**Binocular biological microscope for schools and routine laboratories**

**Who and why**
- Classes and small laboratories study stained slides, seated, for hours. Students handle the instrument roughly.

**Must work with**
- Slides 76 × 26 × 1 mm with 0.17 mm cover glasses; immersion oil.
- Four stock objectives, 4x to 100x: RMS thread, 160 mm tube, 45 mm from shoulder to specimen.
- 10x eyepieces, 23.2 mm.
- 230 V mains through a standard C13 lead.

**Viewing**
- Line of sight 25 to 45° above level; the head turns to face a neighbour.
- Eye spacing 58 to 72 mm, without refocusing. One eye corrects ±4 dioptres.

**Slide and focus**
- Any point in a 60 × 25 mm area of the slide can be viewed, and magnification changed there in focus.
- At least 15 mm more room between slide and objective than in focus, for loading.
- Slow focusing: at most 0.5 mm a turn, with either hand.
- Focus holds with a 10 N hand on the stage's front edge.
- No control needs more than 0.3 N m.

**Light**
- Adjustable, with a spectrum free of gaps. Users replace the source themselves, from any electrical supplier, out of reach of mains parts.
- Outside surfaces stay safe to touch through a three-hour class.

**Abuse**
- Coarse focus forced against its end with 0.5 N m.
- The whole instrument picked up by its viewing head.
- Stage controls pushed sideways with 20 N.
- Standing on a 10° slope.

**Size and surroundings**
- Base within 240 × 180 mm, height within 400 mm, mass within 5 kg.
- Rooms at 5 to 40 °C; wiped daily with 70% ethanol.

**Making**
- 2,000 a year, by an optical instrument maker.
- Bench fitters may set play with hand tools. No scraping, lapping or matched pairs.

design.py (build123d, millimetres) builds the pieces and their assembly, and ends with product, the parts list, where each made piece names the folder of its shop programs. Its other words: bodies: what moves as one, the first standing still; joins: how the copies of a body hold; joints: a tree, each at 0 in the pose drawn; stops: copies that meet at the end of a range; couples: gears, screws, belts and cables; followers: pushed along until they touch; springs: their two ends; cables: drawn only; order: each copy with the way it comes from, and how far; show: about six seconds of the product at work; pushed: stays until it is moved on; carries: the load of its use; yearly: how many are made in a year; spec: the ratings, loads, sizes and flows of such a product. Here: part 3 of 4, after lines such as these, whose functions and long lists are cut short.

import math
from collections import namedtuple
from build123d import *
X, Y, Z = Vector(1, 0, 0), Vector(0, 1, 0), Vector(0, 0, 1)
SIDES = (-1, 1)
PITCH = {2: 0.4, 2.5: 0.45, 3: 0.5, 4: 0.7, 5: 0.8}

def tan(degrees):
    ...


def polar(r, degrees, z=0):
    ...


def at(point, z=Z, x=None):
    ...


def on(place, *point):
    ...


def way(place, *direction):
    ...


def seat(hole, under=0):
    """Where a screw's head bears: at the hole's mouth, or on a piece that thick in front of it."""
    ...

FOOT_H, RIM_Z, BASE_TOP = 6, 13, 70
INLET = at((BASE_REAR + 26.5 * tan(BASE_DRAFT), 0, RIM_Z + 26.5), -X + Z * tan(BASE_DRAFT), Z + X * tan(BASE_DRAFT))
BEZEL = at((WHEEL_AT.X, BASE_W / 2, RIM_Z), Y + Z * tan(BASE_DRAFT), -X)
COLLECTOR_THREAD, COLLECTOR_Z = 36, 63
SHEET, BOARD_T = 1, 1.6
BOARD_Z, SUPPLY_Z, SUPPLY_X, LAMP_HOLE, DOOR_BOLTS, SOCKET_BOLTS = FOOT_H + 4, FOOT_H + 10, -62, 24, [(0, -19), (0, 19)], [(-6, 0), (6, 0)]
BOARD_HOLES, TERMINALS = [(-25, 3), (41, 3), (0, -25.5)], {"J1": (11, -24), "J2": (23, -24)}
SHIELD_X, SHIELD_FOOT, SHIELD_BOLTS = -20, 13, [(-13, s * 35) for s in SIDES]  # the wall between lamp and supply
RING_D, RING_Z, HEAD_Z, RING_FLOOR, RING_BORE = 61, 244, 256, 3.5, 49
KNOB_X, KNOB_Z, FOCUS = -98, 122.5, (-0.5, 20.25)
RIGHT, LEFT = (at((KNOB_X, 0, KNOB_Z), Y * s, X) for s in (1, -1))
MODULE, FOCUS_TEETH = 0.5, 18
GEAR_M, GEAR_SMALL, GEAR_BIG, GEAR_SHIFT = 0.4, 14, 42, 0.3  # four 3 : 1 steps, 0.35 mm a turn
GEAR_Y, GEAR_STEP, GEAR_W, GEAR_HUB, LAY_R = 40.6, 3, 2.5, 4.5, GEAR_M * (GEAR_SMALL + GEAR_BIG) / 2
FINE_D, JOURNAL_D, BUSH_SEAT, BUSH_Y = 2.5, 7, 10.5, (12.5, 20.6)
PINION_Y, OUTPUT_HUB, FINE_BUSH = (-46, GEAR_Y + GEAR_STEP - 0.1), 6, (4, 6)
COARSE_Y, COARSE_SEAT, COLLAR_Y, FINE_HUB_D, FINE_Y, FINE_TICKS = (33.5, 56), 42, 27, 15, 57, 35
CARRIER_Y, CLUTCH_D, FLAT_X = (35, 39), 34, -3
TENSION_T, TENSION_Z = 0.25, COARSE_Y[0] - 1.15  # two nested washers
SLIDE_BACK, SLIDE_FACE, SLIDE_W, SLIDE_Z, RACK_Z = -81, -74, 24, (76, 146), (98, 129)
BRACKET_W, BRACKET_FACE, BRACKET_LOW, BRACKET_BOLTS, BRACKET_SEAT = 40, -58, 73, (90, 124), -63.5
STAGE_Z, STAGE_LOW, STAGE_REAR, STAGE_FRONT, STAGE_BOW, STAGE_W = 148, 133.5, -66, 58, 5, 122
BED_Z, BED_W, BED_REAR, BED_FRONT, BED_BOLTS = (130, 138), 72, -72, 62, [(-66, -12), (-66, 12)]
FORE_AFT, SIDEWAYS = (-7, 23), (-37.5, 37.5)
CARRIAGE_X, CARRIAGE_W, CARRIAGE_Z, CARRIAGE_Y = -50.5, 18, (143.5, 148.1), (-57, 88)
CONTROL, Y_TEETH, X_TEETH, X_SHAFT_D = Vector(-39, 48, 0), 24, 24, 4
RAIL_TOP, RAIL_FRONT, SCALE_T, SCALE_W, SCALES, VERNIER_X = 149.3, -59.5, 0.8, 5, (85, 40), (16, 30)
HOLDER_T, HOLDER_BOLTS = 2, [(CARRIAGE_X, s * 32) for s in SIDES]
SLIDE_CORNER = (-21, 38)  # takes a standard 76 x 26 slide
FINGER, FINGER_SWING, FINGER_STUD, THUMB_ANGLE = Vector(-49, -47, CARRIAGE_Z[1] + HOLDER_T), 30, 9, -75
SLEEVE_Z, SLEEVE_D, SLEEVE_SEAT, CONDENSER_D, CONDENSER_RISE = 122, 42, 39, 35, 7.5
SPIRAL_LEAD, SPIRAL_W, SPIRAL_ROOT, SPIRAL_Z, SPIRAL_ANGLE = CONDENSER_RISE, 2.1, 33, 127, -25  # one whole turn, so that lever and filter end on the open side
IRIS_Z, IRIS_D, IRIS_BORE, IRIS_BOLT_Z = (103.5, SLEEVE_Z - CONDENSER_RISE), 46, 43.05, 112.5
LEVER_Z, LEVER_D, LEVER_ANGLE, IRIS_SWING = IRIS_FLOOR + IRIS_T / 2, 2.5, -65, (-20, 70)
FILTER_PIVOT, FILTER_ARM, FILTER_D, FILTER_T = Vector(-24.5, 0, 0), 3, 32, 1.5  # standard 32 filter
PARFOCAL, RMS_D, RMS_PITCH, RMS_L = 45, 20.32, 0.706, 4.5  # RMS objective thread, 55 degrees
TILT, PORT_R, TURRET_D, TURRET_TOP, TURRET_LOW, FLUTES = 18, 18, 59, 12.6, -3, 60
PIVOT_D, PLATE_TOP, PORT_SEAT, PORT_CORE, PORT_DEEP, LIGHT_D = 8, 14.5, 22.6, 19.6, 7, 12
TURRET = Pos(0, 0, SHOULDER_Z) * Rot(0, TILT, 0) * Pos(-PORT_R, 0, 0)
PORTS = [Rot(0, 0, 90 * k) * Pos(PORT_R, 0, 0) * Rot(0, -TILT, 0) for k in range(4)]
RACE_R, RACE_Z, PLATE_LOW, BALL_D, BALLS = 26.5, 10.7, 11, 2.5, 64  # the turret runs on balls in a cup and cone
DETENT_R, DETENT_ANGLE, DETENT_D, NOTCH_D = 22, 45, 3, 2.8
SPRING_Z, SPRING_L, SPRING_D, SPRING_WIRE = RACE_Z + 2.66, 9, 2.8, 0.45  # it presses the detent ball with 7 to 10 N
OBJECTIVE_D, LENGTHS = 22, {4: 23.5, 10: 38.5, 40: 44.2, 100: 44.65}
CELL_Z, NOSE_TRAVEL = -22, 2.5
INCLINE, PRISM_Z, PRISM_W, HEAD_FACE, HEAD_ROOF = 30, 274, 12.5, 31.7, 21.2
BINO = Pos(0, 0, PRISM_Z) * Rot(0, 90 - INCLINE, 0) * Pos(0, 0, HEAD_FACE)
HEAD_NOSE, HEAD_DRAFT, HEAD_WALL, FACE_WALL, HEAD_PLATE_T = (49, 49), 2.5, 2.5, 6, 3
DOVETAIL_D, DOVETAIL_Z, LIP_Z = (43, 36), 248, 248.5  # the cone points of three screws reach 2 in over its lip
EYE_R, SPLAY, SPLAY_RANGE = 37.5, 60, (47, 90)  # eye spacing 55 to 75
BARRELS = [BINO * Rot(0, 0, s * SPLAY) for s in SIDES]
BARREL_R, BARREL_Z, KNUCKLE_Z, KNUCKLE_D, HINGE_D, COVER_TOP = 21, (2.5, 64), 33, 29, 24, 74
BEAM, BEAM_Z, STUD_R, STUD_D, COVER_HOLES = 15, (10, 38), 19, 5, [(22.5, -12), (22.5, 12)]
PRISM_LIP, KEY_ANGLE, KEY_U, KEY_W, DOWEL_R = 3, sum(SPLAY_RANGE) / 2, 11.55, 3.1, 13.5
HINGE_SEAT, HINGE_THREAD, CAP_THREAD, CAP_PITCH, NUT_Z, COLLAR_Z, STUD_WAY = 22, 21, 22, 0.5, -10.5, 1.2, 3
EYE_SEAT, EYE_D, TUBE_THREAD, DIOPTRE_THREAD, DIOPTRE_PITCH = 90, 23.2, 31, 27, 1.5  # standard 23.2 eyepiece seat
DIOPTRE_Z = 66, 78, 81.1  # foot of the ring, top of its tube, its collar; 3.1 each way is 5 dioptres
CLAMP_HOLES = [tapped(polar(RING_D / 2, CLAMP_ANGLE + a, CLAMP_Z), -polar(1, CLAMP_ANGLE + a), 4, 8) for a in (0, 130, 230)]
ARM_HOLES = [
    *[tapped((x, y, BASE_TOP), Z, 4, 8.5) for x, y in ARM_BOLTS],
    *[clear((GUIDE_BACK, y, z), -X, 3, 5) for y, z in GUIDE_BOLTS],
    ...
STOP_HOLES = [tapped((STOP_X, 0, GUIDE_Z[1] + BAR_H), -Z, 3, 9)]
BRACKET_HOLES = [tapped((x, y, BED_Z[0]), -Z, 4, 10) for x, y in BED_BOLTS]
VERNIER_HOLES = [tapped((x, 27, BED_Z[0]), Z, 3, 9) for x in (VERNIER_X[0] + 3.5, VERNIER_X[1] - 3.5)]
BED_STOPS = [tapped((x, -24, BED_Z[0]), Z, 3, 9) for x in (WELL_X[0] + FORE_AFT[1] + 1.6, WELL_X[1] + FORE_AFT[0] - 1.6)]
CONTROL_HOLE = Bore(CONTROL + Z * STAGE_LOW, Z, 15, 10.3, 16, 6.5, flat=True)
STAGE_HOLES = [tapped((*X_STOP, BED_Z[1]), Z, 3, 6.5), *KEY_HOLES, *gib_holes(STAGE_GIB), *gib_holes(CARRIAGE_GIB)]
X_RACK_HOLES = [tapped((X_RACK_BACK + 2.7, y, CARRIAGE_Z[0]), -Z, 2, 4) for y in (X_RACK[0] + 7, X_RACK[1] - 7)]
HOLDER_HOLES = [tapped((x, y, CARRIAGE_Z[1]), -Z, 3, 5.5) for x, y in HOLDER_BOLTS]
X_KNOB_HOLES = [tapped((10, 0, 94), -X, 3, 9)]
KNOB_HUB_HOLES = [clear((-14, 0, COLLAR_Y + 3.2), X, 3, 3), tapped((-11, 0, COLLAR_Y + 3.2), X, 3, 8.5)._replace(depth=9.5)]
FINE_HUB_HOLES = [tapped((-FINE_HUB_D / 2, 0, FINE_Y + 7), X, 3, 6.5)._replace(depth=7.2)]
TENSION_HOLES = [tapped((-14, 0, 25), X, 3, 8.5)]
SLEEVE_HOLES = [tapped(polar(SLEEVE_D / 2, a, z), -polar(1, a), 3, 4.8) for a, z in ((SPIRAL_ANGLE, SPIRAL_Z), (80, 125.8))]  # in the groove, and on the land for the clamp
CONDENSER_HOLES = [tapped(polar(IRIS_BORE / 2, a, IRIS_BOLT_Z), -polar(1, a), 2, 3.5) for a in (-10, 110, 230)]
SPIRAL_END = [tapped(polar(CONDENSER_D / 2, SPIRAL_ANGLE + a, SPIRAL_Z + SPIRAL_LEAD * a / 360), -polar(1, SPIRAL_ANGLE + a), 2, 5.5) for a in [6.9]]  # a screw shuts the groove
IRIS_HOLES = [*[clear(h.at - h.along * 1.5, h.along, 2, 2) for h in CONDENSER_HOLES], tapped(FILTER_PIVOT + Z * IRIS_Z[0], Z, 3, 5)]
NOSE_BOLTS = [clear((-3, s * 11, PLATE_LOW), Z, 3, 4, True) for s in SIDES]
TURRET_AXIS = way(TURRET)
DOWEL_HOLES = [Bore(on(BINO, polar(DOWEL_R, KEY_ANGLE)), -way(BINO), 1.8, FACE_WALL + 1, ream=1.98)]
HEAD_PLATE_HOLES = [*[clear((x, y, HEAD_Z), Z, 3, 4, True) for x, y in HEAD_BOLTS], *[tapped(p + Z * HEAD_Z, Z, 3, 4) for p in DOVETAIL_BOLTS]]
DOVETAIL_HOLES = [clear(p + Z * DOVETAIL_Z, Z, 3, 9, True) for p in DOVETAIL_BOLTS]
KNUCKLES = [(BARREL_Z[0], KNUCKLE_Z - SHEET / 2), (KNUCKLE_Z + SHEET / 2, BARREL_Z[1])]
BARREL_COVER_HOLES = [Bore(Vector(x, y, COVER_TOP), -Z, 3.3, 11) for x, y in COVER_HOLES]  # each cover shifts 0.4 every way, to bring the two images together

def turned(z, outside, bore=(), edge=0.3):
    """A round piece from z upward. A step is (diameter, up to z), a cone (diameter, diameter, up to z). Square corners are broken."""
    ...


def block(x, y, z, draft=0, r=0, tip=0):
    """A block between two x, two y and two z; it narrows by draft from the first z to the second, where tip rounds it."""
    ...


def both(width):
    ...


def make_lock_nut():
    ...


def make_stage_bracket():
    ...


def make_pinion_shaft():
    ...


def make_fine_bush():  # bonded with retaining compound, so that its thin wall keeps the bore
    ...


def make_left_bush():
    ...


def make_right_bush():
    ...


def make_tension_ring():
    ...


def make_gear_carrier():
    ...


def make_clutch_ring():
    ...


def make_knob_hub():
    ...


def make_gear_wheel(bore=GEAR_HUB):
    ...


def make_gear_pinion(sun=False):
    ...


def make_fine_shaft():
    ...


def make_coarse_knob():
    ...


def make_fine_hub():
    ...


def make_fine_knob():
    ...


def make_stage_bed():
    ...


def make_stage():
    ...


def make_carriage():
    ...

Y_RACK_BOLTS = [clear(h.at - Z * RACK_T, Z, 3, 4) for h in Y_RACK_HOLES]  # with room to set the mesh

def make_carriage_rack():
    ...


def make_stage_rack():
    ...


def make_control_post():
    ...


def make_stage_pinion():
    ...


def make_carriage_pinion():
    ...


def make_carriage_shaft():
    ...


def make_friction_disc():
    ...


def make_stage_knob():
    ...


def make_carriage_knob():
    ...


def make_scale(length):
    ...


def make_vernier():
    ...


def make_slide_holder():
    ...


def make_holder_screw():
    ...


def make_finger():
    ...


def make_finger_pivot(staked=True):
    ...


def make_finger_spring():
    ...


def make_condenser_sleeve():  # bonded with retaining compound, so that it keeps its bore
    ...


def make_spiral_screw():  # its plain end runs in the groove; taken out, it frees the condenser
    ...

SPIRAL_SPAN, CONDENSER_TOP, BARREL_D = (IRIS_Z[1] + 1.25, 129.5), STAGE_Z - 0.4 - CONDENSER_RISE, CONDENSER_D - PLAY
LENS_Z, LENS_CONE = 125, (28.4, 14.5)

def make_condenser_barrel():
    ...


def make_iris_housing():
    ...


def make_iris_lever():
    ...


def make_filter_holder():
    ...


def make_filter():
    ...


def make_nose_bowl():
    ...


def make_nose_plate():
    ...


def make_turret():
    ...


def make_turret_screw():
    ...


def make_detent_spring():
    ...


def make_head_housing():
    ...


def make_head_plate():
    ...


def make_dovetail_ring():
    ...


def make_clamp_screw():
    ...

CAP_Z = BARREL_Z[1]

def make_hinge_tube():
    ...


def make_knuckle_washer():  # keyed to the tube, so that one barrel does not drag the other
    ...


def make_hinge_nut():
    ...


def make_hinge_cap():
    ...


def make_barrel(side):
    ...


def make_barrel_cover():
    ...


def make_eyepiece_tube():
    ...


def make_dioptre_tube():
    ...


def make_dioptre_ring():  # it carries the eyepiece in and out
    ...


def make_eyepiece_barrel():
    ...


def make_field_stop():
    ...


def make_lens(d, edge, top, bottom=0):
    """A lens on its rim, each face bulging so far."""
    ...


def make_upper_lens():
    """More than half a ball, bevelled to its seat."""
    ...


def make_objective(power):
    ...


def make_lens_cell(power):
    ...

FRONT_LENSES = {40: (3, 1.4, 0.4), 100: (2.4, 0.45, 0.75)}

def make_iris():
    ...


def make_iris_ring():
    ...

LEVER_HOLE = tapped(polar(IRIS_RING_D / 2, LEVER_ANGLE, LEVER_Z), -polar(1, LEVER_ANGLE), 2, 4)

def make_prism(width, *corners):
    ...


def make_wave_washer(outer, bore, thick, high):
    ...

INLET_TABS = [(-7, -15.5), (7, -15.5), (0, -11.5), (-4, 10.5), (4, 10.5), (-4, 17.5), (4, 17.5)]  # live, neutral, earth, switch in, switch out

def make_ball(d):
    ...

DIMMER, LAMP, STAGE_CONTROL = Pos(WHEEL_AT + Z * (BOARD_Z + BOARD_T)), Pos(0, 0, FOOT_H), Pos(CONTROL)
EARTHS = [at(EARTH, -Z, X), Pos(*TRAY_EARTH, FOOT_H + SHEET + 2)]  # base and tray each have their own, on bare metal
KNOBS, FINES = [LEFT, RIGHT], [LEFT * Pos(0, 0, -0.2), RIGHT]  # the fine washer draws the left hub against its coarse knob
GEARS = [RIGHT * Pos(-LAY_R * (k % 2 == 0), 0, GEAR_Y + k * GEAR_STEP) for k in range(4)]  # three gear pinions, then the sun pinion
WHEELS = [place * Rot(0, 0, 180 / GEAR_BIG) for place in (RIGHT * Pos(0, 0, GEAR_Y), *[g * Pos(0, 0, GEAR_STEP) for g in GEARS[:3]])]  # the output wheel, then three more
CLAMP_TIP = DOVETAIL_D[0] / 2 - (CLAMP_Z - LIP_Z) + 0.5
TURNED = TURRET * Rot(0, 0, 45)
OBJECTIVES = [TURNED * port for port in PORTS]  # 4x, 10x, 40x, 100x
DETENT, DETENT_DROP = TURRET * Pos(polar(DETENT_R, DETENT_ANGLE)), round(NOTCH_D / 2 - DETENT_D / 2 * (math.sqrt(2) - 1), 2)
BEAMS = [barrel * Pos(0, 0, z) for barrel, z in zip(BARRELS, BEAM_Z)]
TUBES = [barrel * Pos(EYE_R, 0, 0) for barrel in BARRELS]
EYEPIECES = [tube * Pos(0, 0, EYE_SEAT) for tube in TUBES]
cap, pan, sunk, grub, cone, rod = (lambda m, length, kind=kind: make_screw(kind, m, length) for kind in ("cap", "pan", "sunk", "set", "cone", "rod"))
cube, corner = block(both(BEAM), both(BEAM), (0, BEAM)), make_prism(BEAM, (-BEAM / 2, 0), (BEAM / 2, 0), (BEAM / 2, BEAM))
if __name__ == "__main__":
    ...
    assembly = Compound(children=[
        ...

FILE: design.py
        seat(STOP_HOLES[0]) * make_lock_nut(),  # Lock nut-1
        RIGHT * make_pinion_shaft(),  # Pinion shaft-1
        *[RIGHT * Pos(0, 0, y) * make_fine_bush() for y in (PINION_Y[0], PINION_Y[1] - FINE_BUSH[1])],  # Fine bush
        LEFT * make_left_bush(),  # Left bush-1
        RIGHT * make_right_bush(),  # Right bush-1
        RIGHT * make_tension_ring(),  # Tension ring-1
        RIGHT * seat(TENSION_HOLES[0], -1) * grub(3, 5.25),  # Tension screw-1
        RIGHT * seat(TENSION_HOLES[0], -1) * turned(-6, [(1.5, -5.25)], edge=0),  # Nylon tip-1
        *[RIGHT * Pos(0, 0, TENSION_Z + k * TENSION_T) * make_wave_washer(22, 15.2, TENSION_T, 0.9) for k in (1, 0)],  # Tension washer
        RIGHT * make_clutch_ring(),  # Clutch ring-1
        RIGHT * make_gear_carrier(),  # Gear carrier-1
        RIGHT * Pos(-LAY_R, 0, CARRIER_Y[0] + 0.3) * turned(0, [(FINE_D, 16)]),  # Lay pin-1
        WHEELS[0] * make_gear_wheel(OUTPUT_HUB),  # Output wheel-1
        *[place * make_gear_wheel() for place in WHEELS[1:]],  # Gear wheel
        *[place * make_gear_pinion() for place in GEARS[:3]],  # Gear pinion
        GEARS[3] * make_gear_pinion(sun=True),  # Sun pinion-1
        RIGHT * make_fine_shaft(),  # Fine shaft-1
        LEFT * make_knob_hub(),  # Knob hub-1
        LEFT * seat(KNOB_HUB_HOLES[1], -2) * grub(3, 6),  # Hub screw-1
        *[place * make_coarse_knob() for place in KNOBS],  # Coarse knob
        RIGHT * Pos(0, 0, COARSE_Y[1]) * make_wave_washer(12.6, 10, 0.2, FINE_Y - COARSE_Y[1]),  # Fine washer-1
        *[place * make_fine_hub() for place in FINES],  # Fine hub
        *[place * seat(FINE_HUB_HOLES[0], -0.25) * grub(3, 6) for place in FINES],  # Fine screw
        *[place * make_fine_knob() for place in FINES],  # Fine knob
        Location() * make_stage_bracket(),  # Stage bracket-1
        *[at((BRACKET_SEAT, 0, z), X) * cap(4, 16) for z in BRACKET_BOLTS],  # Bracket screw
        Location() * make_stage_bed(),  # Stage bed-1
        *[seat(h, 3.8) * cap(4, 12) for h in BRACKET_HOLES],  # Bed screw
        Location() * make_stage_rack(),  # Stage rack-1
        *[seat(h) * pan(3, 8) for h in Y_RACK_BOLTS],  # Stage rack screw
        Location() * make_vernier(),  # Vernier-1
        *[seat(h, SHEET) * pan(3, 6) for h in VERNIER_HOLES],  # Vernier screw
        *[seat(h) * pan(3, 12) for h in BED_STOPS],  # Stage stop
        Location() * make_stage(),  # Stage plate-1
        seat(STAGE_HOLES[0], -1.3) * grub(3, 6),  # Carriage stop-1
        Pos(RAIL_FRONT, SIDEWAYS[0], RAIL_TOP) * Rot(0, 0, 90) * make_scale(SCALES[0]),  # Carriage scale-1
        at((35, STAGE_W / 2 - (141 - STAGE_LOW) * tan(1.2), 141), Y + Z * tan(1.2), -X) * make_scale(SCALES[1]),  # Stage scale-1
        STAGE_CONTROL * make_control_post(),  # Control post-1
        STAGE_CONTROL * make_stage_pinion(),  # Stage pinion-1
        STAGE_CONTROL * make_stage_knob(),  # Stage knob-1
        STAGE_CONTROL * make_friction_disc(),  # Friction disc-1
        *[STAGE_CONTROL * Pos(0, 0, z) * make_wave_washer(14, 8.2, 0.15, 0.6) for z in (105.4, 101.3)],  # Knob washer
        STAGE_CONTROL * make_carriage_shaft(),  # Carriage shaft-1
        STAGE_CONTROL * make_carriage_pinion(),  # Carriage pinion-1
        STAGE_CONTROL * make_carriage_knob(),  # Carriage knob-1
        STAGE_CONTROL * seat(X_KNOB_HOLES[0], -2) * grub(3, 6),  # Knob screw-1
        Location() * make_carriage(),  # Carriage-1
        Location() * make_carriage_rack(),  # Carriage rack-1
        *[seat(h, CARRIAGE_Z[1] - CARRIAGE_Z[0] - 2.2) * cap(2, 5) for h in X_RACK_HOLES],  # Carriage rack screw
        Location() * make_slide_holder(),  # Slide holder-1
        *[seat(h, HOLDER_T) * make_holder_screw() for h in HOLDER_HOLES],  # Holder screw
        Pos(FINGER) * make_finger(),  # Finger-1
        Pos(FINGER) * make_finger_pivot(),  # Finger pivot-1
        Pos(FINGER) * make_finger_spring(),  # Finger spring-1
        Location() * make_condenser_sleeve(),  # Condenser sleeve-1
        seat(SLEEVE_HOLES[0]) * make_spiral_screw(),  # Spiral screw-1
        seat(SLEEVE_HOLES[1], 6 - (SLEEVE_D - BARREL_D) / 2) * make_holder_screw(),  # Holder screw-3
        Location() * make_condenser_barrel(),  # Condenser barrel-1
        seat(SPIRAL_END[0], -0.1) * grub(2, 3),  # Spiral stop-1
        Pos(0, 0, LENS_Z - 1.8) * make_lens(30, 1.8, 0.4, 6.5),  # Lower condenser lens-1
        Location() * make_upper_lens(),  # Upper condenser lens-1
        Location() * make_iris_housing(),  # Iris housing-1
        *[seat(h) * pan(2, 4) for h in IRIS_HOLES[:3]],  # Iris screw
        Location() * make_iris(),  # Iris-1
        Location() * make_iris_ring(),  # Iris ring-1
        seat(LEVER_HOLE) * make_iris_lever(),  # Iris lever-1
        Location() * make_filter_holder(),  # Filter holder-1
        Pos(0, 0, IRIS_Z[0] - 1.8) * make_filter(),  # Blue filter-1
        seat(IRIS_HOLES[3], FILTER_ARM) * make_wave_washer(6, 3.2, 0.1, 0.5),  # Filter washer-1
        seat(IRIS_HOLES[3], FILTER_ARM + 0.5) * pan(3, 8),  # Filter screw-1
        Location() * make_nose_bowl(),  # Nose bowl-1
        *[seat(h) * sunk(3, 8) for h in ARM_HOLES[10:13]],  # Bowl screw
        TURRET * make_nose_plate(),  # Nose plate-1
        *[TURRET * seat(h) * sunk(3, 8) for h in NOSE_BOLTS],  # Nose plate screw
        DETENT * Pos(0, 0, SPRING_Z) * make_detent_spring(),  # Detent spring-1
        DETENT * Pos(0, 0, RACE_Z + DETENT_D / 2) * make_ball(DETENT_D),  # Detent ball-1
        *[TURRET * Pos(polar(RACE_R, 360 * k / BALLS, RACE_Z + BALL_D / 2)) * make_ball(BALL_D) for k in range(BALLS)],  # Turret ball
        TURNED * make_turret(),  # Turret-1
        TURRET * Pos(0, 0, TURRET_LOW - 0.6) * make_wave_washer(14, 8.2, 0.15, 0.6),  # Turret washer-1
        TURRET * make_turret_screw(),  # Turret screw-1
        OBJECTIVES[0] * make_objective(4),  # Objective 4x-1
        OBJECTIVES[0] * Pos(0, 0, -9) * make_lens(12.5, 4, 1.2),  # Front lens 4x-1
        OBJECTIVES[1] * make_objective(10),  # Objective 10x-1
        OBJECTIVES[1] * Pos(0, 0, -37.5) * make_lens(8, 3.5, 0.7),  # Front lens 10x-1
        OBJECTIVES[2] * make_objective(40),  # Objective 40x-1
        OBJECTIVES[2] * make_lens_cell(40),  # Lens cell 40x-1
        OBJECTIVES[2] * Pos(0, 0, -LENGTHS[40]) * make_lens(*FRONT_LENSES[40]),  # Front lens 40x-1
        OBJECTIVES[3] * make_objective(100),  # Objective 100x-1
        OBJECTIVES[3] * make_lens_cell(100),  # Lens cell 100x-1
        OBJECTIVES[3] * Pos(0, 0, -LENGTHS[100]) * make_lens(*FRONT_LENSES[100]),  # Front lens 100x-1
        *[seat(h, CLAMP_TIP + 10 - RING_D / 2) * cone(4, 10) for h in CLAMP_HOLES[1:]],  # Dovetail screw
        seat(CLAMP_HOLES[0], CLAMP_TIP - RING_D / 2) * make_clamp_screw(),  # Clamp screw-1
        Location() * make_head_housing(),  # Head housing-1
        Location() * make_head_plate(),  # Head plate-1
        *[seat(h) * sunk(3, 8) for h in HEAD_PLATE_HOLES[:3]],  # Head screw
        seat(DOWEL_HOLES[0], -5) * turned(0, [(2, 6)], edge=0.2),  # Hinge dowel-1
        Location() * make_dovetail_ring(),  # Dovetail ring-1
        *[seat(h) * sunk(3, 12) for h in DOVETAIL_HOLES],  # Ring screw
        Pos(0, 0, DOVETAIL_Z + 1) * make_lens(15, 3, -0.2, -0.2),  # Relay lens-1
        Pos(0, 0, HEAD_Z) * make_prism(PRISM_W, (-PRISM_W / 2, 0), (PRISM_W / 2, 0), (-PRISM_W / 2, PRISM_W / tan(INCLINE))),  # Inclining prism-1
        BINO * make_hinge_tube(),  # Hinge tube-1
        BINO * Pos(0, 0, NUT_Z) * make_lens(18, 3.5, 0.6, 0.6),  # Tube lens-1
        BINO * make_hinge_nut(),  # Hinge nut-1
        BINO * Pos(0, 0, COLLAR_Z) * make_wave_washer(29.6, 24.7, 0.4, BARREL_Z[0] - COLLAR_Z),  # Hinge washer-1
        BINO * Rot(0, 0, KEY_ANGLE) * Pos(0, 0, KNUCKLES[0][1]) * make_knuckle_washer(),  # Knuckle washer-1
        BINO * make_hinge_cap(),  # Hinge cap-1
        BARRELS[0] * make_barrel(-1),  # Left barrel-1
        BARRELS[1] * make_barrel(1),  # Right barrel-1
        BEAMS[0] * cube,  # Beam splitter-1
        BEAMS[0] * Pos(EYE_R, 0, BEAM) * cube,  # Glass cube-1
        *[place * block((BEAM / 2, EYE_R - BEAM / 2), both(BEAM), (0, BEAM)) for place in BEAMS],  # Glass bar
        *[place * corner for place in (*[p * Pos(EYE_R, 0, BEAM) * Rot(0, 180, 0) for p in BEAMS], BEAMS[1])],  # Corner prism
        *[place * make_barrel_cover() for place in BARRELS],  # Barrel cover
        *[place * seat(h) * pan(2.5, 16) for place in BARRELS for h in BARREL_COVER_HOLES],  # Barrel screw
        TUBES[0] * make_dioptre_tube(),  # Dioptre tube-1
        TUBES[0] * make_dioptre_ring(),  # Dioptre ring-1
        TUBES[1] * make_eyepiece_tube(),  # Eyepiece tube-1
        *[place * make_eyepiece_barrel() for place in EYEPIECES],  # Eyepiece
        *[place * make_field_stop() for place in EYEPIECES],  # Field stop
        *[place * Pos(0, 0, -20) * make_lens(18, 2, 0, 0.8) for place in EYEPIECES],  # Field lens
        *[place * Pos(0, 0, 14.5) * make_lens(18, 3, 0, 2.5) for place in EYEPIECES],  # Eye lens
    ])


# The product
def xyz(v):
    return [round(c, 4) for c in Vector(v)]


def copies(text):
    """Copies by name: "Foot 1234, Tray" is Foot-1 to Foot-4 and Tray-1."""
    names = [(name.rsplit(" ", 1) if name.split()[-1].isdigit() and name[0] != "@" else (name, "1")) for name in text.split(", ")]
    return [name if name[0] == "@" else f"{name}-{n}" for name, numbers in names for n in numbers]


def made(material, finish, names, **more):
    return {name: {"folder": name.lower().replace(" ", "_"), "material": material, "finish": finish, **more} for name in names.split(", ")}


def bought(what, names, **more):
    return {name: {"bought": what, **more} for name in names.split(", ")}


def thread(male, d, pitch, z0, z1, place=Location()):
    return {"male": male, "d": d, "pitch": pitch, "from": xyz(on(place, 0, 0, z0)), "to": xyz(on(place, 0, 0, z1))}


def joint(name, kind, base, point, axis, span=None, holds=None, **more):
    return {"name": name, "type": kind, "on": base, "moves": name, "at": xyz(point), "axis": xyz(Vector(axis).normalized()),
            **({"range": list(span)} if span else {}), **({"holds_by": copies(holds)} if holds else {}), **more}


def put(direction, travel, *steps):
    """Steps of assembly that all come from one side."""
    return [{"put": copies(step), "from": xyz(Vector(direction).normalized()), "travel": travel} for step in steps]


def each(name, directions, travel):
    return [step for n, d in enumerate(directions, 1) for step in put(d, travel, f"{name} {n}")]


def group(name, first, *steps):
    return [{"group": name, "steps": [{"put": copies(first)}, *sum(steps, [])]}]


def wire(colour, *points):
    return {"d": 2, "finish": f"{colour} plastic", "through": [["frame", xyz(p), xyz(d)] for p, d in points]}


def act(name, move, grip, point, by, *curve):
    """by: springs and rubbing pairs as lists of copies, and plain words. curve: joint value against N, or N mm on a knob or the finger."""
    resists = [b if isinstance(b, str) else b if len(b) > 1 else b[0] for b in by]
    return {"act": name, "joint": move, "from": curve[0][0], "to": curve[-1][0], "grip": copies(grip)[0], "at": xyz(point), "hold": "Base-1",
            "by": resists, "curve": [list(c) for c in curve], "source": "usual value" if all(isinstance(b, str) for b in by) else "worked"}


def drag(end, force, start=0):
    """A move against friction alone, with its breakaway."""
    return (start, 0), (start + (end - start) / 50, 1.2 * force), (start + (end - start) / 25, force), (end, force)


ALLOY, BAR, BRASS, STAINLESS = "aluminium A380", "aluminium 6061-T6", "brass C360", "stainless steel 303"
LIGHT, BLACK, ANODISED = "#e2e2de paint", "black paint", "black anodised"
MATT = "matt black paint"  # against glare, wherever the image passes
OPTIC, SPRING = {"material": "glass", "finish": "clear"}, {"material": "spring steel", "finish": "blackened steel", "flexible": True}
STEEL, RMS = {"material": "steel", "finish": "blackened steel"}, thread(True, RMS_D, RMS_PITCH, 1.1, RMS_L)
INLET_NAME, POT_NAME = "IEC appliance inlet with switch and fuse, C14, 10 A, screwed", "PCB potentiometer 9 mm, 100k linear, M7 bush, D shaft 15"
IRIS_NAME, TIP_NAME = "iris diaphragm 43 x 5.5, 12 leaves, opening 1.5 to 28 in 90 degrees, with friction spring", "nylon-tipped socket set screw M3 x 6"
OBJECTIVE_NAMES = {power: f"achromatic objective {power}x, NA {kind}, 160 / 0.17, parfocal 45, RMS"
                   for power, kind in ((4, "0.10"), (10, "0.25"), (40, "0.65, sprung"), (100, "1.25 in oil, sprung"))}
LENSES = {
    "Collector lens": ("frosted biconvex lens 40 x 10.4", 64),
    "Lower condenser lens": ("biconvex lens 30 x 8.7", 34), "Upper condenser lens": ("hyper-hemispherical lens 18 x 14.3", 17.4),
    "Relay lens": ("negative achromat lens 15 x 3", -150), "Tube lens": ("achromat lens 18 x 4.7", 135),  # together they carry the image through the head at 1 : 1
    "Field lens": ("plano-convex lens 18 x 2.8", 80), "Eye lens": ("achromat lens 18 x 5.5", 22.5)}
PIECES = {
    **made(ALLOY, LIGHT, "Base, Arm"),
    **made(ALLOY, LIGHT, "Nose bowl, Head housing", inside=MATT),
    **made(ALLOY, BLACK, "Stage plate, Left barrel, Right barrel, Barrel cover"),
    **made("zinc", "chrome", "Finger"),
    **made("zinc", BLACK, "Iris housing"),
    **made("ABS", "#43474c plastic", "Left shoulder, Right shoulder"),
    **made("ABS", "#e2e2de plastic", "Arm cover"),
    **made("ABS", "black plastic", "Coarse knob, Fine knob, Dimmer wheel, Bezel"),
    **made("PC", "black plastic", "Filter holder"),
    **made("steel DC01", BLACK, "Tray, Lamp door"),
    **made("stainless steel 304", "stainless steel", "Slide holder, Carriage scale, Stage scale, Vernier, Knuckle washer"),
    **made("stainless steel 304", "stainless steel", "Finger spring", flexible=True),
    **made("spring steel", "steel", "Detent spring"),
    **made("aluminium 5052-H32", ANODISED, "Head plate"),
    **made("aluminium 5052-H32", "aluminium", "Heat shield"),
    **made(BAR, LIGHT, "Focus guide"),
    **made(BAR, ANODISED, "Stop bar, Stage bracket, Stage bed, Carriage, Collector housing, Collector ring, Left bush, Tension ring, Stage knob, Carriage knob, Friction disc, "
           "Condenser sleeve, Condenser barrel, Nose plate, Knob hub, Dioptre ring, Eyepiece, Field stop"),
    **made(BAR, "aluminium", "Fine hub, Hinge cap"),
    **made(BRASS, "brass", "Focus rack, Stage rack, Carriage rack, Focus gib, Stage gib, Carriage gib, Right bush, Fine bush, Clutch ring, "
           "Output wheel, Gear wheel, Gear pinion, Sun pinion, Stage pinion, Carriage pinion, Hinge nut"),
    **made(BRASS, "brass", "Hinge tube, Dovetail ring", inside=MATT),
    **made(BRASS, BLACK, "Clamp screw, Eyepiece tube, Dioptre tube"),
    **made(BRASS, "chrome", "Focus slide, Stop knob, Lock nut, Holder screw, Spiral screw, Iris lever"),
    **made(BRASS, "chrome", "Turret", inside=MATT),
    **made(STAINLESS, "stainless steel", "Pinion shaft, Gear carrier, Fine shaft, Control post, Carriage shaft, Turret screw"),
    **made("stainless steel 304", "stainless steel", "Finger pivot", set=True),
    **made("soda-lime glass", "#4a78d8 glass", "Blue filter"),
    **made("FR4", "green circuit board", "Dimmer board"),
    **bought("TAPPING 2.9x13", "Shoulder screw"),
    **bought("ISO7045 M4x6", "Earth screw"),
    **bought("ISO7045 M4x5", "Tray earth screw"),
    **bought("ISO7045 M3x12", "Stage stop"),
    **bought("ISO7045 M3x10", "Foot screw"),
    **bought("ISO7045 M3x8", "Cover screw, Stage rack screw, Filter screw"),
    **bought("ISO7045 M3x6", "Vernier screw"),
    **bought("ISO7045 M3x5", "Board screw, Door screw, Shield screw"),
    **bought("ISO7045 M2.5x16", "Barrel screw", finish="blackened steel"),
    **bought("ISO7045 M2x6", "Socket screw"),
    **bought("ISO7045 M2x4", "Iris screw"),
    **bought("ISO10642 M3x12", "Focus rack screw, Ring screw"),
    **bought("ISO10642 M3x8", "Bowl screw, Head screw, Nose plate screw"),
    **bought("ISO10642 M3x6", "Inlet screw"),
    **bought("ISO4762 M4x16", "Bracket screw"),
    **bought("ISO4762 M4x12", "Bed screw"),
    **bought("ISO4762 M4x10", "Arm screw"),
    **bought("ISO4762 M3x16", "Bar screw"),
    **bought("ISO4762 M3x8", "Guide screw"),
    **bought("ISO4762 M2x5", "Carriage rack screw"),
    **bought("set screw with cone point M4 x 10, ISO 4027", "Dovetail screw", **STEEL, grams=0.7, threads=[thread(True, 4, PITCH[4], -8.5, 0)]),
    **bought("set screw with cone point M2.5 x 5, ISO 4027", "Gib screw", **STEEL, grams=0.12, threads=[thread(True, 2.5, PITCH[2.5], -4, 0)]),
    **bought(TIP_NAME, "Tension screw", **STEEL, grams=0.2, threads=[thread(True, 3, PITCH[3], -5.25, 0)]),
    **bought(TIP_NAME, "Nylon tip", material="pa66", finish="white plastic", grams=0.01),
    **bought("ISO4026 M3x6", "Fine screw, Knob screw, Hub screw, Carriage stop"),
    **bought("ISO4026 M2x3", "Spiral stop"),
    **bought("BALL 2.5", "Turret ball"),
    **bought("BALL 3", "Detent ball"),
    **bought("ROD M3x28", "Stop screw"),
    **bought("hardened dowel pin 2.5 m6 x 16, steel, ISO 8734", "Lay pin", material="hardened steel", finish="steel", grams=0.6),
    **bought("ISO2338 2x6", "Hinge dowel"),
    **bought("STANDOFF M3x10", "Supply standoff"),
    **bought("STANDOFF M3x4", "Board standoff"),
    **bought("CLINCH M3", "Clinch nut"),
    **bought("CLINCH M4", "Earth nut"),
    **bought("spring lock washer M4, DIN 127 B, 4.1 x 7.6 x 0.9", "Earth washer", material="spring steel", finish="zinc steel", grams=0.2),
    **bought("wave spring washer 3 x 6 x 0.1, for 3 mm shaft, 10 N", "Filter washer", **SPRING),
    **bought("wave spring washer 15 x 22 x 0.25, for 15 mm shaft, 35 N", "Tension washer", **SPRING),  # the pair brakes 150 N mm against 42 of the stage, and loads the clutch
    **bought("wave spring washer for bearing 624, 12.6 x 10 x 0.2, 15 N", "Fine washer", **SPRING),  # set to 7 N
    **bought("wave spring washer 8 x 14 x 0.15, for 8 mm shaft, 25 N", "Knob washer, Turret washer", **SPRING),
    **bought("wave spring washer for bearing 6200, 29.6 x 24.7 x 0.4, 45 N", "Hinge washer", **SPRING),
    **bought("screw-on rubber foot 12 x 6 for M3, with moulded-in washer", "Foot", material="rubber", finish="black rubber", grams=0.9),
    **bought(INLET_NAME, "Mains inlet", material="pa6", finish="black plastic", grams=28),  # its drawer holds a slow 1 A fuse
    **bought(INLET_NAME, "Rocker", material="pc", finish="red plastic", grams=1.5),
    **bought("solder tag M4, straight", "Earth tag", material="brass", finish="tinned", grams=0.15),
    **bought("open frame power supply 230 V to 12 V, 2.5 A, 30 W", "Power supply", material="circuit board", finish="green circuit board", grams=68),
    **bought(POT_NAME, "Potentiometer", material="zinc", finish="zinc steel", grams=3.4),
    **bought(POT_NAME, "Potentiometer shaft", material="aluminium", finish="aluminium", grams=1.1),
    **bought("ceramic lamp socket G4, 12 V, with two M2 inserts", "Lamp socket", material="ceramic", finish="white ceramic", grams=5,
             threads=[thread(False, 2, PITCH[2], 0, 8, Pos(x, y)) for x, y in SOCKET_BOLTS]),
    **bought("halogen bulb G4, 12 V 20 W", "Bulb", grams=2, **OPTIC),
    **bought(IRIS_NAME, "Iris", material="brass", finish=BLACK, grams=20),
    **bought(IRIS_NAME, "Iris ring", material="brass", finish=BLACK, grams=12, threads=[thread(False, 2, PITCH[2], -4, 0, seat(LEVER_HOLE))]),
    **{f"Objective {power}x": {"bought": name, "material": "brass", "finish": "chrome", "inside": MATT, "grams": 50, "threads": [RMS]} for power, name in OBJECTIVE_NAMES.items()},
    **{f"Lens cell {power}x": {"bought": OBJECTIVE_NAMES[power], "material": "brass", "finish": "chrome", "inside": MATT, "grams": 20} for power in FRONT_LENSES},
    **{f"Front lens {power}x": {"bought": name, **OPTIC} for power, name in OBJECTIVE_NAMES.items()},
    **{name: {"bought": f"{kind}, f {f}", **OPTIC} for name, (kind, f) in LENSES.items()},
    **bought("Littrow prism 12.5, 60 degrees, back silvered", "Inclining prism", **OPTIC),

    **bought("beam splitter cube 15, 50 : 50", "Beam splitter", **OPTIC),
    **bought("optical spacer prism 15 x 15 x 22.5", "Glass bar", **OPTIC),
    **bought("optical spacer prism 15 x 15 x 15", "Glass cube", **OPTIC),  # makes the left path as long as the right
    **bought("right-angle prism 15", "Corner prism", **OPTIC)}

STUD = thread(True, TUBE_THREAD, 1, COVER_TOP - 5, COVER_TOP - 1.5)
THREADS = {
    "Base": [thread(False, COLLECTOR_THREAD, 1.5, COLLECTOR_Z, BASE_TOP)],
    "Collector housing": [thread(True, COLLECTOR_THREAD, 1.5, COLLECTOR_Z, 67.7), thread(True, 45, 1, 88, 91)],
    "Collector ring": [thread(False, 45, 1, 86.5, 91.2)],
    "Arm": [thread(False, 4, PITCH[4], -5.5, 0, seat(CLAMP_HOLES[0]))],
    "Clamp screw": [thread(True, 4, PITCH[4], 1.5, 13.5)],
    "Right bush": [thread(True, 14, 1, BUSH_Y[1], 29.5)],
    "Tension ring": [thread(False, 14, 1, 21.5, 28.5)],
    "Stage plate": [thread(False, 16, 1, STAGE_LOW, STAGE_LOW + CONTROL_HOLE.tap_depth, STAGE_CONTROL)],
    "Control post": [thread(True, 16, 1, 135, 138), thread(True, 6, 0.5, 101.5, 104.2)],
    "Friction disc": [thread(False, 6, 0.5, 101.4, 105.4)],
    "Carriage": [thread(False, 3, PITCH[3], *CARRIAGE_Z, Pos(x, y)) for x, y in HOLDER_BOLTS],
    "Holder screw": [thread(True, 3, PITCH[3], -6, -1)],
    "Condenser sleeve": [thread(False, 3, PITCH[3], -3.5, 0, seat(h)) for h in SLEEVE_HOLES],
    "Spiral screw": [thread(True, 3, PITCH[3], -3.3, -0.9)],
    "Iris lever": [thread(True, 2, PITCH[2], -3.5, -1)],
    "Nose plate": [thread(False, 5, PITCH[5], PLATE_LOW, PLATE_TOP + 5)],
    "Turret screw": [thread(True, 5, PITCH[5], PLATE_LOW + 1.3, PLATE_TOP + 5)],
    "Turret": [thread(False, RMS_D, RMS_PITCH, 0, PORT_DEEP - 1.5, port) for port in PORTS],
    "Hinge nut": [thread(False, HINGE_THREAD, 1, NUT_Z, -FACE_WALL)],
    "Hinge tube": [thread(True, HINGE_THREAD, 1, NUT_Z, -6.6), thread(False, CAP_THREAD, CAP_PITCH, CAP_Z - 5, CAP_Z)],
    "Hinge cap": [thread(True, CAP_THREAD, CAP_PITCH, CAP_Z - 4.5, CAP_Z - 1.2)],
    "Barrel cover": [thread(False, TUBE_THREAD, 1, COVER_TOP - 5, COVER_TOP, Pos(EYE_R, 0))],
    "Eyepiece tube": [STUD],
    "Dioptre tube": [STUD, thread(False, DIOPTRE_THREAD, DIOPTRE_PITCH, COVER_TOP - 5, DIOPTRE_Z[1])],
    "Dioptre ring": [thread(True, DIOPTRE_THREAD, DIOPTRE_PITCH, DIOPTRE_Z[0], DIOPTRE_Z[2] - 2.3)],
    "Eyepiece": [thread(False, 21, 0.5, -20, -16)],
    "Field stop": [thread(True, 21, 0.5, -19.1, -16.5)]}

BODIES = {
    "rocker": "Rocker",
    "dimmer": "Dimmer wheel, Potentiometer shaft",
    "coarse": "Gear carrier, Lay pin",
    "clutch": "Clutch ring, Coarse knob 2, Fine washer",
    "fine": "Fine shaft, Sun pinion, Fine hub 12, Fine screw 12, Fine knob 12",
    **{f"gear {n}": f"Gear pinion {n}, Gear wheel {n}" for n in (1, 2, 3)},
    "pinion": "Pinion shaft, Fine bush 12, Output wheel, Knob hub, Hub screw, Coarse knob 1",
    "focus": "Focus slide, Focus rack, Focus rack screw 12, Stage bracket, Bracket screw 12, Stage bed, Bed screw 12, Stage rack, Stage rack screw 12, "
             "Vernier, Vernier screw 12, Stage stop 12, Condenser sleeve, Spiral screw",
    "stage": "Stage plate, Stage gib, Carriage gib, Gib screw 456789, Carriage stop, Carriage scale, Stage scale, Control post, Friction disc, Knob washer 12",
    "stage knob": "Stage pinion, Stage knob",
    "carriage knob": "Carriage shaft, Carriage pinion, Carriage knob, Knob screw",
    "carriage": "Carriage, Carriage rack, Carriage rack screw 12, Slide holder, Holder screw 12, Finger pivot, Finger spring",
    "finger": "Finger",
    "condenser clamp": "Holder screw 3",
    "condenser": "Condenser barrel, Spiral stop, Lower condenser lens, Upper condenser lens, Iris housing, Iris, Iris screw 123, Filter washer, Filter screw",
    "iris": "Iris ring, Iris lever",
    "filter": "Filter holder, Blue filter",
    "turret": "Turret, Objective 4x, Objective 10x, Objective 40x, Objective 100x, Front lens 4x, Front lens 10x",
    "detent": "Detent ball",
    **{f"nose {power}x": f"Lens cell {power}x, Front lens {power}x" for power in FRONT_LENSES},
    "clamp": "Clamp screw",
    "head": "Head housing, Head plate, Head screw 123, Dovetail ring, Ring screw 123, Relay lens, Inclining prism, Hinge dowel, Hinge tube, Tube lens, Hinge nut, Hinge washer, Knuckle washer, Hinge cap",
    "left barrel": "Left barrel, Beam splitter, Glass bar 1, Corner prism 1, Glass cube, Barrel cover 1, Barrel screw 12, Dioptre tube",
    "right barrel": "Right barrel, Glass bar 2, Corner prism 23, Barrel cover 2, Barrel screw 34, Eyepiece tube",
    "dioptre": "Dioptre ring",
    **{name: f"Eyepiece {n}, Field stop {n}, Field lens {n}, Eye lens {n}" for n, name in ((1, "left eyepiece"), (2, "right eyepiece"))}}

JOINS = {
    "press": ["Tray, Supply standoff 1234, Board standoff 123, Clinch nut 12, Earth nut", "Potentiometer shaft, Dimmer wheel", "Arm, Left bush, Right bush",
              "Gear carrier, Lay pin", "Clutch ring, Coarse knob 2", "Knob hub, Coarse knob 1", "Pinion shaft, Output wheel", "Fine shaft, Sun pinion",
              *[f"Gear pinion {n}, Gear wheel {n}" for n in (1, 2, 3)], *[f"Fine hub {n}, Fine knob {n}" for n in (1, 2)],
              "Stage pinion, Stage knob", "Carriage shaft, Carriage pinion", "Heat shield, Clinch nut 34", "Head housing, Hinge dowel",
              "Lamp socket, Bulb"],  # the bulb's pins are plugged into spring contacts
    "stake": ["Slide holder, Finger pivot"],
    "rests": ["Filter holder, Blue filter"],
    "solder": ["Dimmer board, Potentiometer"],
    "glue": ["Base, Bezel", "Stage plate, Carriage scale, Stage scale", "Condenser barrel, Lower condenser lens, Upper condenser lens", "Iris housing, Iris",
             "Dovetail ring, Relay lens, Inclining prism", "Hinge tube, Tube lens", "Pinion shaft, Fine bush 12", "Stage bed, Condenser sleeve",
             "Glass bar 1, Left barrel, Beam splitter, Corner prism 1", "Corner prism 1, Glass cube", "Glass bar 2, Right barrel, Corner prism 23",
             *[text for n in (1, 2) for text in (f"Eyepiece {n}, Eye lens {n}", f"Field stop {n}, Field lens {n}")],
             "Stop screw, Stop knob", "Stage plate, Carriage stop", "Control post, Friction disc", "Iris housing, Filter screw",  # thread locker
             "Focus guide, Gib screw 123", "Stage plate, Gib screw 456789", "Condenser barrel, Spiral stop",  # thread locker
             "Nose plate, Turret screw", "Arm, Dovetail screw 12", "Hinge tube, Hinge nut, Hinge cap"]}  # thread locker

LIFT, SHIFT, STEP_DOWN = math.radians(MODULE * FOCUS_TEETH / 2), math.radians(MODULE * X_TEETH / 2), GEAR_BIG / GEAR_SMALL  # mm a degree, and one gear step
COARSE, TWIST = [round(z / LIFT, 1) for z in FOCUS], 360 * CONDENSER_RISE / SPIRAL_LEAD
SIGHT, SWING = way(BINO), [a - SPLAY for a in SPLAY_RANGE]
JOINTS = [
    joint("rocker", "hinge", "frame", on(INLET, 0, 14, 2), way(INLET, 0, 1, 0), (0, 18), "Mains inlet, Rocker"),
    joint("dimmer", "hinge", "frame", DIMMER.position, Z, (-150, 150), "Potentiometer, Potentiometer shaft"),
    joint("coarse", "hinge", "frame", on(RIGHT, 0, 0, CARRIER_Y[1]), -Y, COARSE, "Gear carrier, Right bush"),
    joint("clutch", "hinge", "coarse", on(RIGHT, 0, 0, CARRIER_Y[0]), -Y, None, "Clutch ring, Gear carrier"),
    joint("fine", "hinge", "coarse", RIGHT.position, -Y, [a * STEP_DOWN ** 4 for a in COARSE], "Fine washer, Fine hub 2"),  # at these ends the brake slips and the knob turns on
    *[joint(f"gear {n}", "hinge", "coarse", GEARS[n - 1].position, -Y) for n in (1, 2, 3)],
    joint("pinion", "hinge", "coarse", RIGHT.position, -Y),
    joint("focus", "slide", "frame", (SLIDE_BACK, 0, KNOB_Z), Z, FOCUS),
    joint("stage", "slide", "focus", (0, 0, BED_Z[1]), X, FORE_AFT),
    joint("stage knob", "hinge", "stage", CONTROL + Z * 115, -Z, [round(x / SHIFT, 1) for x in FORE_AFT], "Knob washer 1, Stage knob"),
    joint("carriage", "slide", "stage", (CARRIAGE_X, 0, CARRIAGE_Z[0]), Y, SIDEWAYS),
    joint("carriage knob", "hinge", "stage", CONTROL + Z * 115, -Z, [round(y / SHIFT, 1) for y in SIDEWAYS], "Knob washer 2, Carriage knob"),
    joint("finger", "hinge", "carriage", FINGER, -Z, (0, FINGER_SWING)),
    joint("condenser clamp", "screw", "focus", SLEEVE_HOLES[1].at, -SLEEVE_HOLES[1].along, (0, 2340), pitch=PITCH[3], comes_out=True),
    joint("condenser", "screw", "focus", Z * SPIRAL_Z, Z, (0, TWIST), "Holder screw 3, Condenser barrel", pitch=SPIRAL_LEAD, after={"condenser clamp": 180}),
    joint("iris", "hinge", "condenser", Z * LEVER_Z, -Z, IRIS_SWING, "Iris, Iris ring"),
    joint("filter", "hinge", "condenser", FILTER_PIVOT + Z * IRIS_Z[0], -Z, (0, 122), "Filter washer, Filter holder"),
    joint("turret", "hinge", "frame", TURRET.position, TURRET_AXIS, None, "Turret washer, Turret"),
    joint("detent", "slide", "frame", on(DETENT, 0, 0, PLATE_LOW), TURRET_AXIS, (-DETENT_DROP, 0)),
    *[joint(f"nose {power}x", "slide", "turret", on(place, 0, 0, CELL_Z), way(place), (0, NOSE_TRAVEL)) for power, place in zip((40, 100), OBJECTIVES[2:])],
    joint("clamp", "screw", "frame", CLAMP_HOLES[0].at, -CLAMP_HOLES[0].along, (0, 5000), pitch=PITCH[4], comes_out=True),
    joint("head", "hinge", "frame", Z * HEAD_Z, Z, None, "Clamp screw, Dovetail ring", after={"clamp": 180}),
    joint("left barrel", "hinge", "head", BINO.position, -SIGHT, SWING, "Hinge washer, Left barrel"),
    joint("right barrel", "hinge", "head", BINO.position, SIGHT, SWING, "Hinge cap, Right barrel"),
    joint("dioptre", "screw", "left barrel", on(TUBES[0], 0, 0, 80), SIGHT, (-740, 2900), pitch=DIOPTRE_PITCH, comes_out=True),
    *[joint(name, "turn-slide", base, place.position, SIGHT, (0, 24), loose=True) for name, base, place in zip(("left eyepiece", "right eyepiece"), ("dioptre", "right barrel"), EYEPIECES)]]

ORDER = [
    *group("collar", "Right bush", put(-Y, 30, "Gear carrier", "Clutch ring", "Tension washer 1", "Tension washer 2", "Tension ring"), put(-X, 10, "Tension screw, Nylon tip"), put(Y, 10, "Lay pin")),
    *group("pinion", "Pinion shaft", each("Fine bush", (-Y, Y), 8)),
    *[step for n, out in ((1, -Y), (2, Y)) for step in group(f"fine knob {n}", f"Fine hub {n}", put(-X, 10, f"Fine screw {n}"), put(out, 15, f"Fine knob {n}"))],
    *[step for n in (1, 2, 3) for step in group(f"gear {n}", f"Gear pinion {n}", put(Y, 8, f"Gear wheel {n}"))],
    *group("fine", "Fine shaft", put(Y, 25, "Sun pinion")),
    *group("guide", "Focus guide", put(Z, 100, "Focus gib", "Focus slide"), put(Y, 10, "Gib screw 123"), put(-X, 15, "Focus rack"), put(X, 15, "Focus rack screw 12")),
    *group("carriage", "Carriage", put(-Z, 10, "Carriage rack"), put(Z, 10, "Carriage rack screw 12")),
    *group("holder", "Slide holder", put(Z, 15, "Finger spring", "Finger", "Finger pivot")),
    *group("stage", "Stage plate", put(Y, 130, "Carriage gib", "@carriage"), put(-X, 10, "Gib screw 789"), put(X, 130, "Stage gib"), put(Y, 30, "Gib screw 456"),
           put(-Z, 15, "Carriage stop"), put(Z, 10, "Carriage scale"), put(Y, 10, "Stage scale")),
    *group("bed", "Stage bed", put(-Z, 10, "Condenser sleeve")),
    *group("stage knob", "Stage pinion", put(-Z, 20, "Stage knob")),
    *group("control", "Carriage shaft", put(Z, 8, "Carriage pinion"), put(-Z, 55, "Control post")),
    *group("iris", "Iris housing", put(Z, 12, "Iris, Iris ring"), put(-LEVER_HOLE.along, 8, "Iris lever")),
    *group("filter", "Filter holder", put(Z, 5, "Blue filter")),
    *group("condenser", "Condenser barrel", put(-SPIRAL_END[0].along, 8, "Spiral stop"),
           put(-Z, 35, "Upper condenser lens", "Lower condenser lens", "@iris", "@filter", "Filter washer", "Filter screw"),
           each("Iris screw", [-h.along for h in CONDENSER_HOLES], 8)),
    *group("turret", "Turret", [{"put": [f"Turret ball-{n + 1}"], "from": xyz(TURRET_AXIS), "travel": 5} for n in range(BALLS)]),
    *group("nosepiece", "Nose bowl", put(-TURRET_AXIS, 25, "Nose plate", "Nose plate screw 12", "Detent spring", "Detent ball", "@turret", "Turret washer", "Turret screw")),
    *group("arm", "Arm", put(Y, 80, "@pinion", "@collar", "Output wheel", "@gear 1", "@gear 2", "@gear 3"), put(Y, 130, "@fine"),
           put(-Y, 60, "Left bush", "Knob hub"), put(-X, 12, "Hub screw"), put(-Y, 35, "Coarse knob 1", "@fine knob 1"), put(Y, 35, "Coarse knob 2", "Fine washer", "@fine knob 2"),
           put(X, 30, "@guide", "Stop bar", "Bar screw 12", "Stage bracket", "Bracket screw 12"), put(-X, 45, "Guide screw 1234"), put(-X + Z * 0.01, 100, "Arm cover", "Cover screw 12"),
           put(Z, 13, "Stop screw"), [{"put": ["Lock nut-1"], "from": [0, 0, 1], "travel": 18}], put(Z, 8, "Stop knob"),
           put(Z, 14, "@bed"), put(Z, 40, "Bed screw 12"), put(X, 140, "@stage"),
           put(-Z, 45, "Stage stop 12", "@control", "Stage rack", "Stage rack screw 12", "Vernier", "Vernier screw 12", "@condenser",
               "@stage knob", "Knob washer 1", "Friction disc", "Knob washer 2", "Carriage knob"),
           put(X, 10, "Knob screw"), put(Z, 12, "@holder", "Holder screw 12"), put(-SLEEVE_HOLES[0].along, 8, "Spiral screw"), put(-SLEEVE_HOLES[1].along, 8, "Holder screw 3"),
           put(-Z, 15, "@nosepiece"), put(Z, 20, "Bowl screw 123"),
           *[put(-way(place), 6, f"Objective {power}x, Front lens {power}x" + f", Lens cell {power}x" * (power in FRONT_LENSES)) for power, place in zip(LENGTHS, OBJECTIVES)]),
    *group("shield", "Heat shield", put(Z, 5, "Clinch nut 34")),
    *group("dimmer", "Dimmer board", put(Z, 10, "Potentiometer, Potentiometer shaft")),
    *group("tray", "Tray", put(-Z, 10, "Supply standoff 1234, Board standoff 123"),
           put(Z, 30, "Clinch nut 12, Earth nut", "Earth tag 2", "Earth washer 2", "Tray earth screw", "Power supply", "@dimmer", "Board screw 1234567", "Dimmer wheel", "@shield"),
           put(-Z, 10, "Shield screw 12")),
    *group("lamp", "Lamp door", put(Z, 12, "Lamp socket", "Bulb"), put(-Z, 10, "Socket screw 12")),
    *[step for n in (1, 2) for step in group(f"eyepiece {n}", f"Eyepiece {n}", put(-SIGHT, 45, f"Eye lens {n}", f"Field stop {n}", f"Field lens {n}"))],
    *group("hinge", "Hinge tube", put(-SIGHT, 10, "Tube lens")),
    *group("head", "Head housing", put(SIGHT, 20, "Hinge dowel", "@hinge"), [{"put": ["Hinge nut-1"], "path": [xyz(SIGHT * -6), xyz(Z * -45)]}], put(-Z, 12, "Head plate", "Head screw 123"),
           group("dovetail", "Dovetail ring", put(-Z, 10, "Relay lens"), put(Z, 10, "Inclining prism")), put(-Z, 28, "@dovetail", "Ring screw 123"),
           put(SIGHT, 80, "Hinge washer", "Left barrel", "Knuckle washer", "Right barrel"),
           *[[{"put": [f"Glass bar-{n}"], "path": [xyz(way(place, 8, 0, 0)), xyz(SIGHT * 60)]}, *put(SIGHT, 70, inner)]
             for n, place, inner in zip((1, 2), BARRELS, ("Beam splitter", "Corner prism 3"))],
           put(SIGHT, 70, "Corner prism 12", "Glass cube", "Hinge cap", "Barrel cover 12", "Barrel screw 1234", "Dioptre tube, Eyepiece tube", "Dioptre ring")),
    {"put": ["Base-1"]},
    *put(Z, 30, "Left shoulder, Right shoulder", "Collector housing", "Collector lens", "Collector ring", "@arm"),
    *put(-Z, 65, "Shoulder screw 1234", "Arm screw 1234", "Earth tag 1", "Earth washer 1", "Earth screw"), *put(way(INLET), 36, "Mains inlet, Rocker", "Inlet screw 12"),
    *put(-Z, 60, "@tray", "Foot 1234", "Foot screw 1234", "@lamp", "Door screw 12"), *put(way(BEZEL), 8, "Bezel"),
    *put(Z, 20, "@head"), *each("Dovetail screw", [-h.along for h in CLAMP_HOLES[1:]], 14), *put(-CLAMP_HOLES[0].along, 14, "Clamp screw"),
    *put(SIGHT, 25, "@eyepiece 1", "@eyepiece 2")]

LIVE, NEUTRAL, GROUND, *SWITCH = (on(INLET, x, y, -32) for x, y in INLET_TABS)
MAINS, LOW_VOLTS = ([Vector(SUPPLY_X + 35 * end, 4 * s, SUPPLY_Z + 11) for s in SIDES] for end in SIDES)
PADS = {name: [on(DIMMER, x + 2.5 * s, y, 0) for s in SIDES] for name, (x, y) in TERMINALS.items()}
CABLES = [
    wire("brown", (LIVE, X), (SWITCH[0], -X)), wire("blue", (NEUTRAL, X), (SWITCH[1], -X)),
    wire("brown", (SWITCH[2], X), (MAINS[0], -Z)), wire("blue", (SWITCH[3], X), (MAINS[1], -Z)),
    *[wire("green", (GROUND, X), ((x, -25, 33), -Y), (on(tag, 12, 0, 0.3), -X)) for x, tag in zip((-95, -75), EARTHS)],
    *[wire(colour, (a, Z), ((b.X + 15, 29, 30 + 3 * k), -X + Y), (b, -Z)) for k, (colour, a, b) in enumerate(zip(("red", "black"), LOW_VOLTS, PADS["J1"]))],
    *[wire("white", (a, Z), ((SHIELD_X - 4, 52 + 1.5 * s, 22), X), ((SHIELD_X + 14, 52 + 1.5 * s, 18), X), ((22 + 3 * s, 32, 20), -Y), (on(LAMP, polar(8.5, 90 + 20 * s, 5)), -Y)) for s, a in zip(SIDES, PADS["J2"])]]  # silicone; their bow lets the lamp door out

ACTS = [
    act("key press", "rocker", "Rocker", on(INLET, 7, 14, 5.5), ["toggle spring of the bought switch"], (0, 0), (5, 4), (9, 0), (13, -2), (18, 0)),
    act("set the brightness", "dimmer", "Dimmer wheel", on(DIMMER, 0, 18, 15), ["grease"], *drag(150, 10, -150)),
    act("open the slide finger", "finger", "Finger", FINGER + polar(19, THUMB_ANGLE + 5, 3), [copies("Finger spring")], (0, 41), (FINGER_SWING, 77)),
    {"act": "lay the slide in the holder", "mate": "slide", "grip": "Slide holder-1", "at": [*SLIDE_CORNER, STAGE_Z + 1], "hold": "Finger-1",
     "by": ["the slide's weight"], "from": 0, "to": 26, "curve": [[0, 0.05], [26, 0.05]], "source": "worked"},
    act("change the objective", "turret", "Turret", on(TURRET, TURRET_D / 2, 0, 6), [copies("Turret washer, Turret"), copies("Detent spring"), copies("Detent ball, Turret")],
        (45, 0), (45.2, 235), (46, 245), (48.6, 50), (131.4, 50), (132.4, 0), (134.1, -95), (134.8, -90), (135, 0)),
    act("coarse focus", "coarse", "Coarse knob 2", on(RIGHT, 23.1, 0, 45), [copies("Tension washer, Clutch ring"), copies("Gear carrier, Right bush"), "grease"], *drag(250, 190)),
    act("fine focus", "fine", "Fine knob 2", on(RIGHT, 10, 0, 68), [copies("Fine washer, Fine hub 2")], *drag(720, 7)),
    act("scan fore and aft", "stage knob", "Stage knob", CONTROL + Vector(12, 0, 113), [copies("Knob washer 1, Stage knob"), "grease"], *drag(210, 45, -60)),
    act("scan sideways", "carriage knob", "Carriage knob", CONTROL + Vector(10, 0, 90), [copies("Knob washer 2, Carriage knob"), "grease"], *drag(350, 35, -350)),
    act("set the eye spacing", "right barrel", "Right barrel", on(TUBES[1], 0, BARREL_R, 45), [copies("Hinge cap, Right barrel"), "grease"], *drag(SWING[1], 5, SWING[0])),
    act("set the dioptre", "dioptre", "Dioptre ring", on(TUBES[0], 15.7, 0, 84), ["grease"], *drag(180, 30)),
    act("close the iris", "iris", "Iris lever", polar(31, LEVER_ANGLE, LEVER_Z), ["friction spring of the bought iris"], *drag(IRIS_SWING[1], 0.8, IRIS_SWING[0]))]

product = {
    "name": "Binocular biological microscope",
    "yearly": 2000,
    "pieces": {name: {**piece, **({"threads": THREADS[name]} if name in THREADS else {})} for name, piece in PIECES.items()},
    "bodies": {"frame": [], **{name: copies(text) for name, text in BODIES.items()}},
    "joins": [[host, other, kind] for kind, texts in JOINS.items() for host, *others in map(copies, texts) for other in others],
    "joints": JOINTS,
    "stops": [{"joint": name, "at": value, "between": copies(pair)} for name, value, pair in (
        *[(name, *end) for name, span in (("focus", FOCUS), ("coarse", COARSE)) for end in zip(span, ("Focus rack, Focus guide", "Focus slide, Stop screw"))],
        ("stage", FORE_AFT[0], "Stage plate, Stage stop 2"), ("stage", FORE_AFT[1], "Stage plate, Stage stop 1"),
        *[("carriage", y, "Carriage, Carriage stop") for y in SIDEWAYS], *[("finger", a, "Finger, Slide holder") for a in (0, FINGER_SWING)],
        *[("iris", a, "Iris lever, Iris") for a in IRIS_SWING], ("condenser", 0, "Spiral stop, Spiral screw"), ("condenser", TWIST, "Condenser barrel, Condenser sleeve"),
        *[(f"{side.lower()} barrel", a, f"{side} barrel, Head housing") for side in ("Left", "Right") for a in SWING])],
    "couples": [{"follows": follower, "drive": driver, "ratio": ratio, "between": copies(pair)} for follower, driver, ratio, pair in (
        ("gear 3", "fine", -1 / STEP_DOWN, "Gear wheel 3, Sun pinion"), ("gear 2", "gear 3", -1 / STEP_DOWN, "Gear wheel 2, Gear pinion 3"),
        ("gear 1", "gear 2", -1 / STEP_DOWN, "Gear wheel 1, Gear pinion 2"), ("pinion", "gear 1", -1 / STEP_DOWN, "Output wheel, Gear pinion 1"),
        ("stage", "stage knob", SHIFT, "Stage rack, Stage pinion"), ("carriage", "carriage knob", SHIFT, "Carriage rack, Carriage pinion"))],
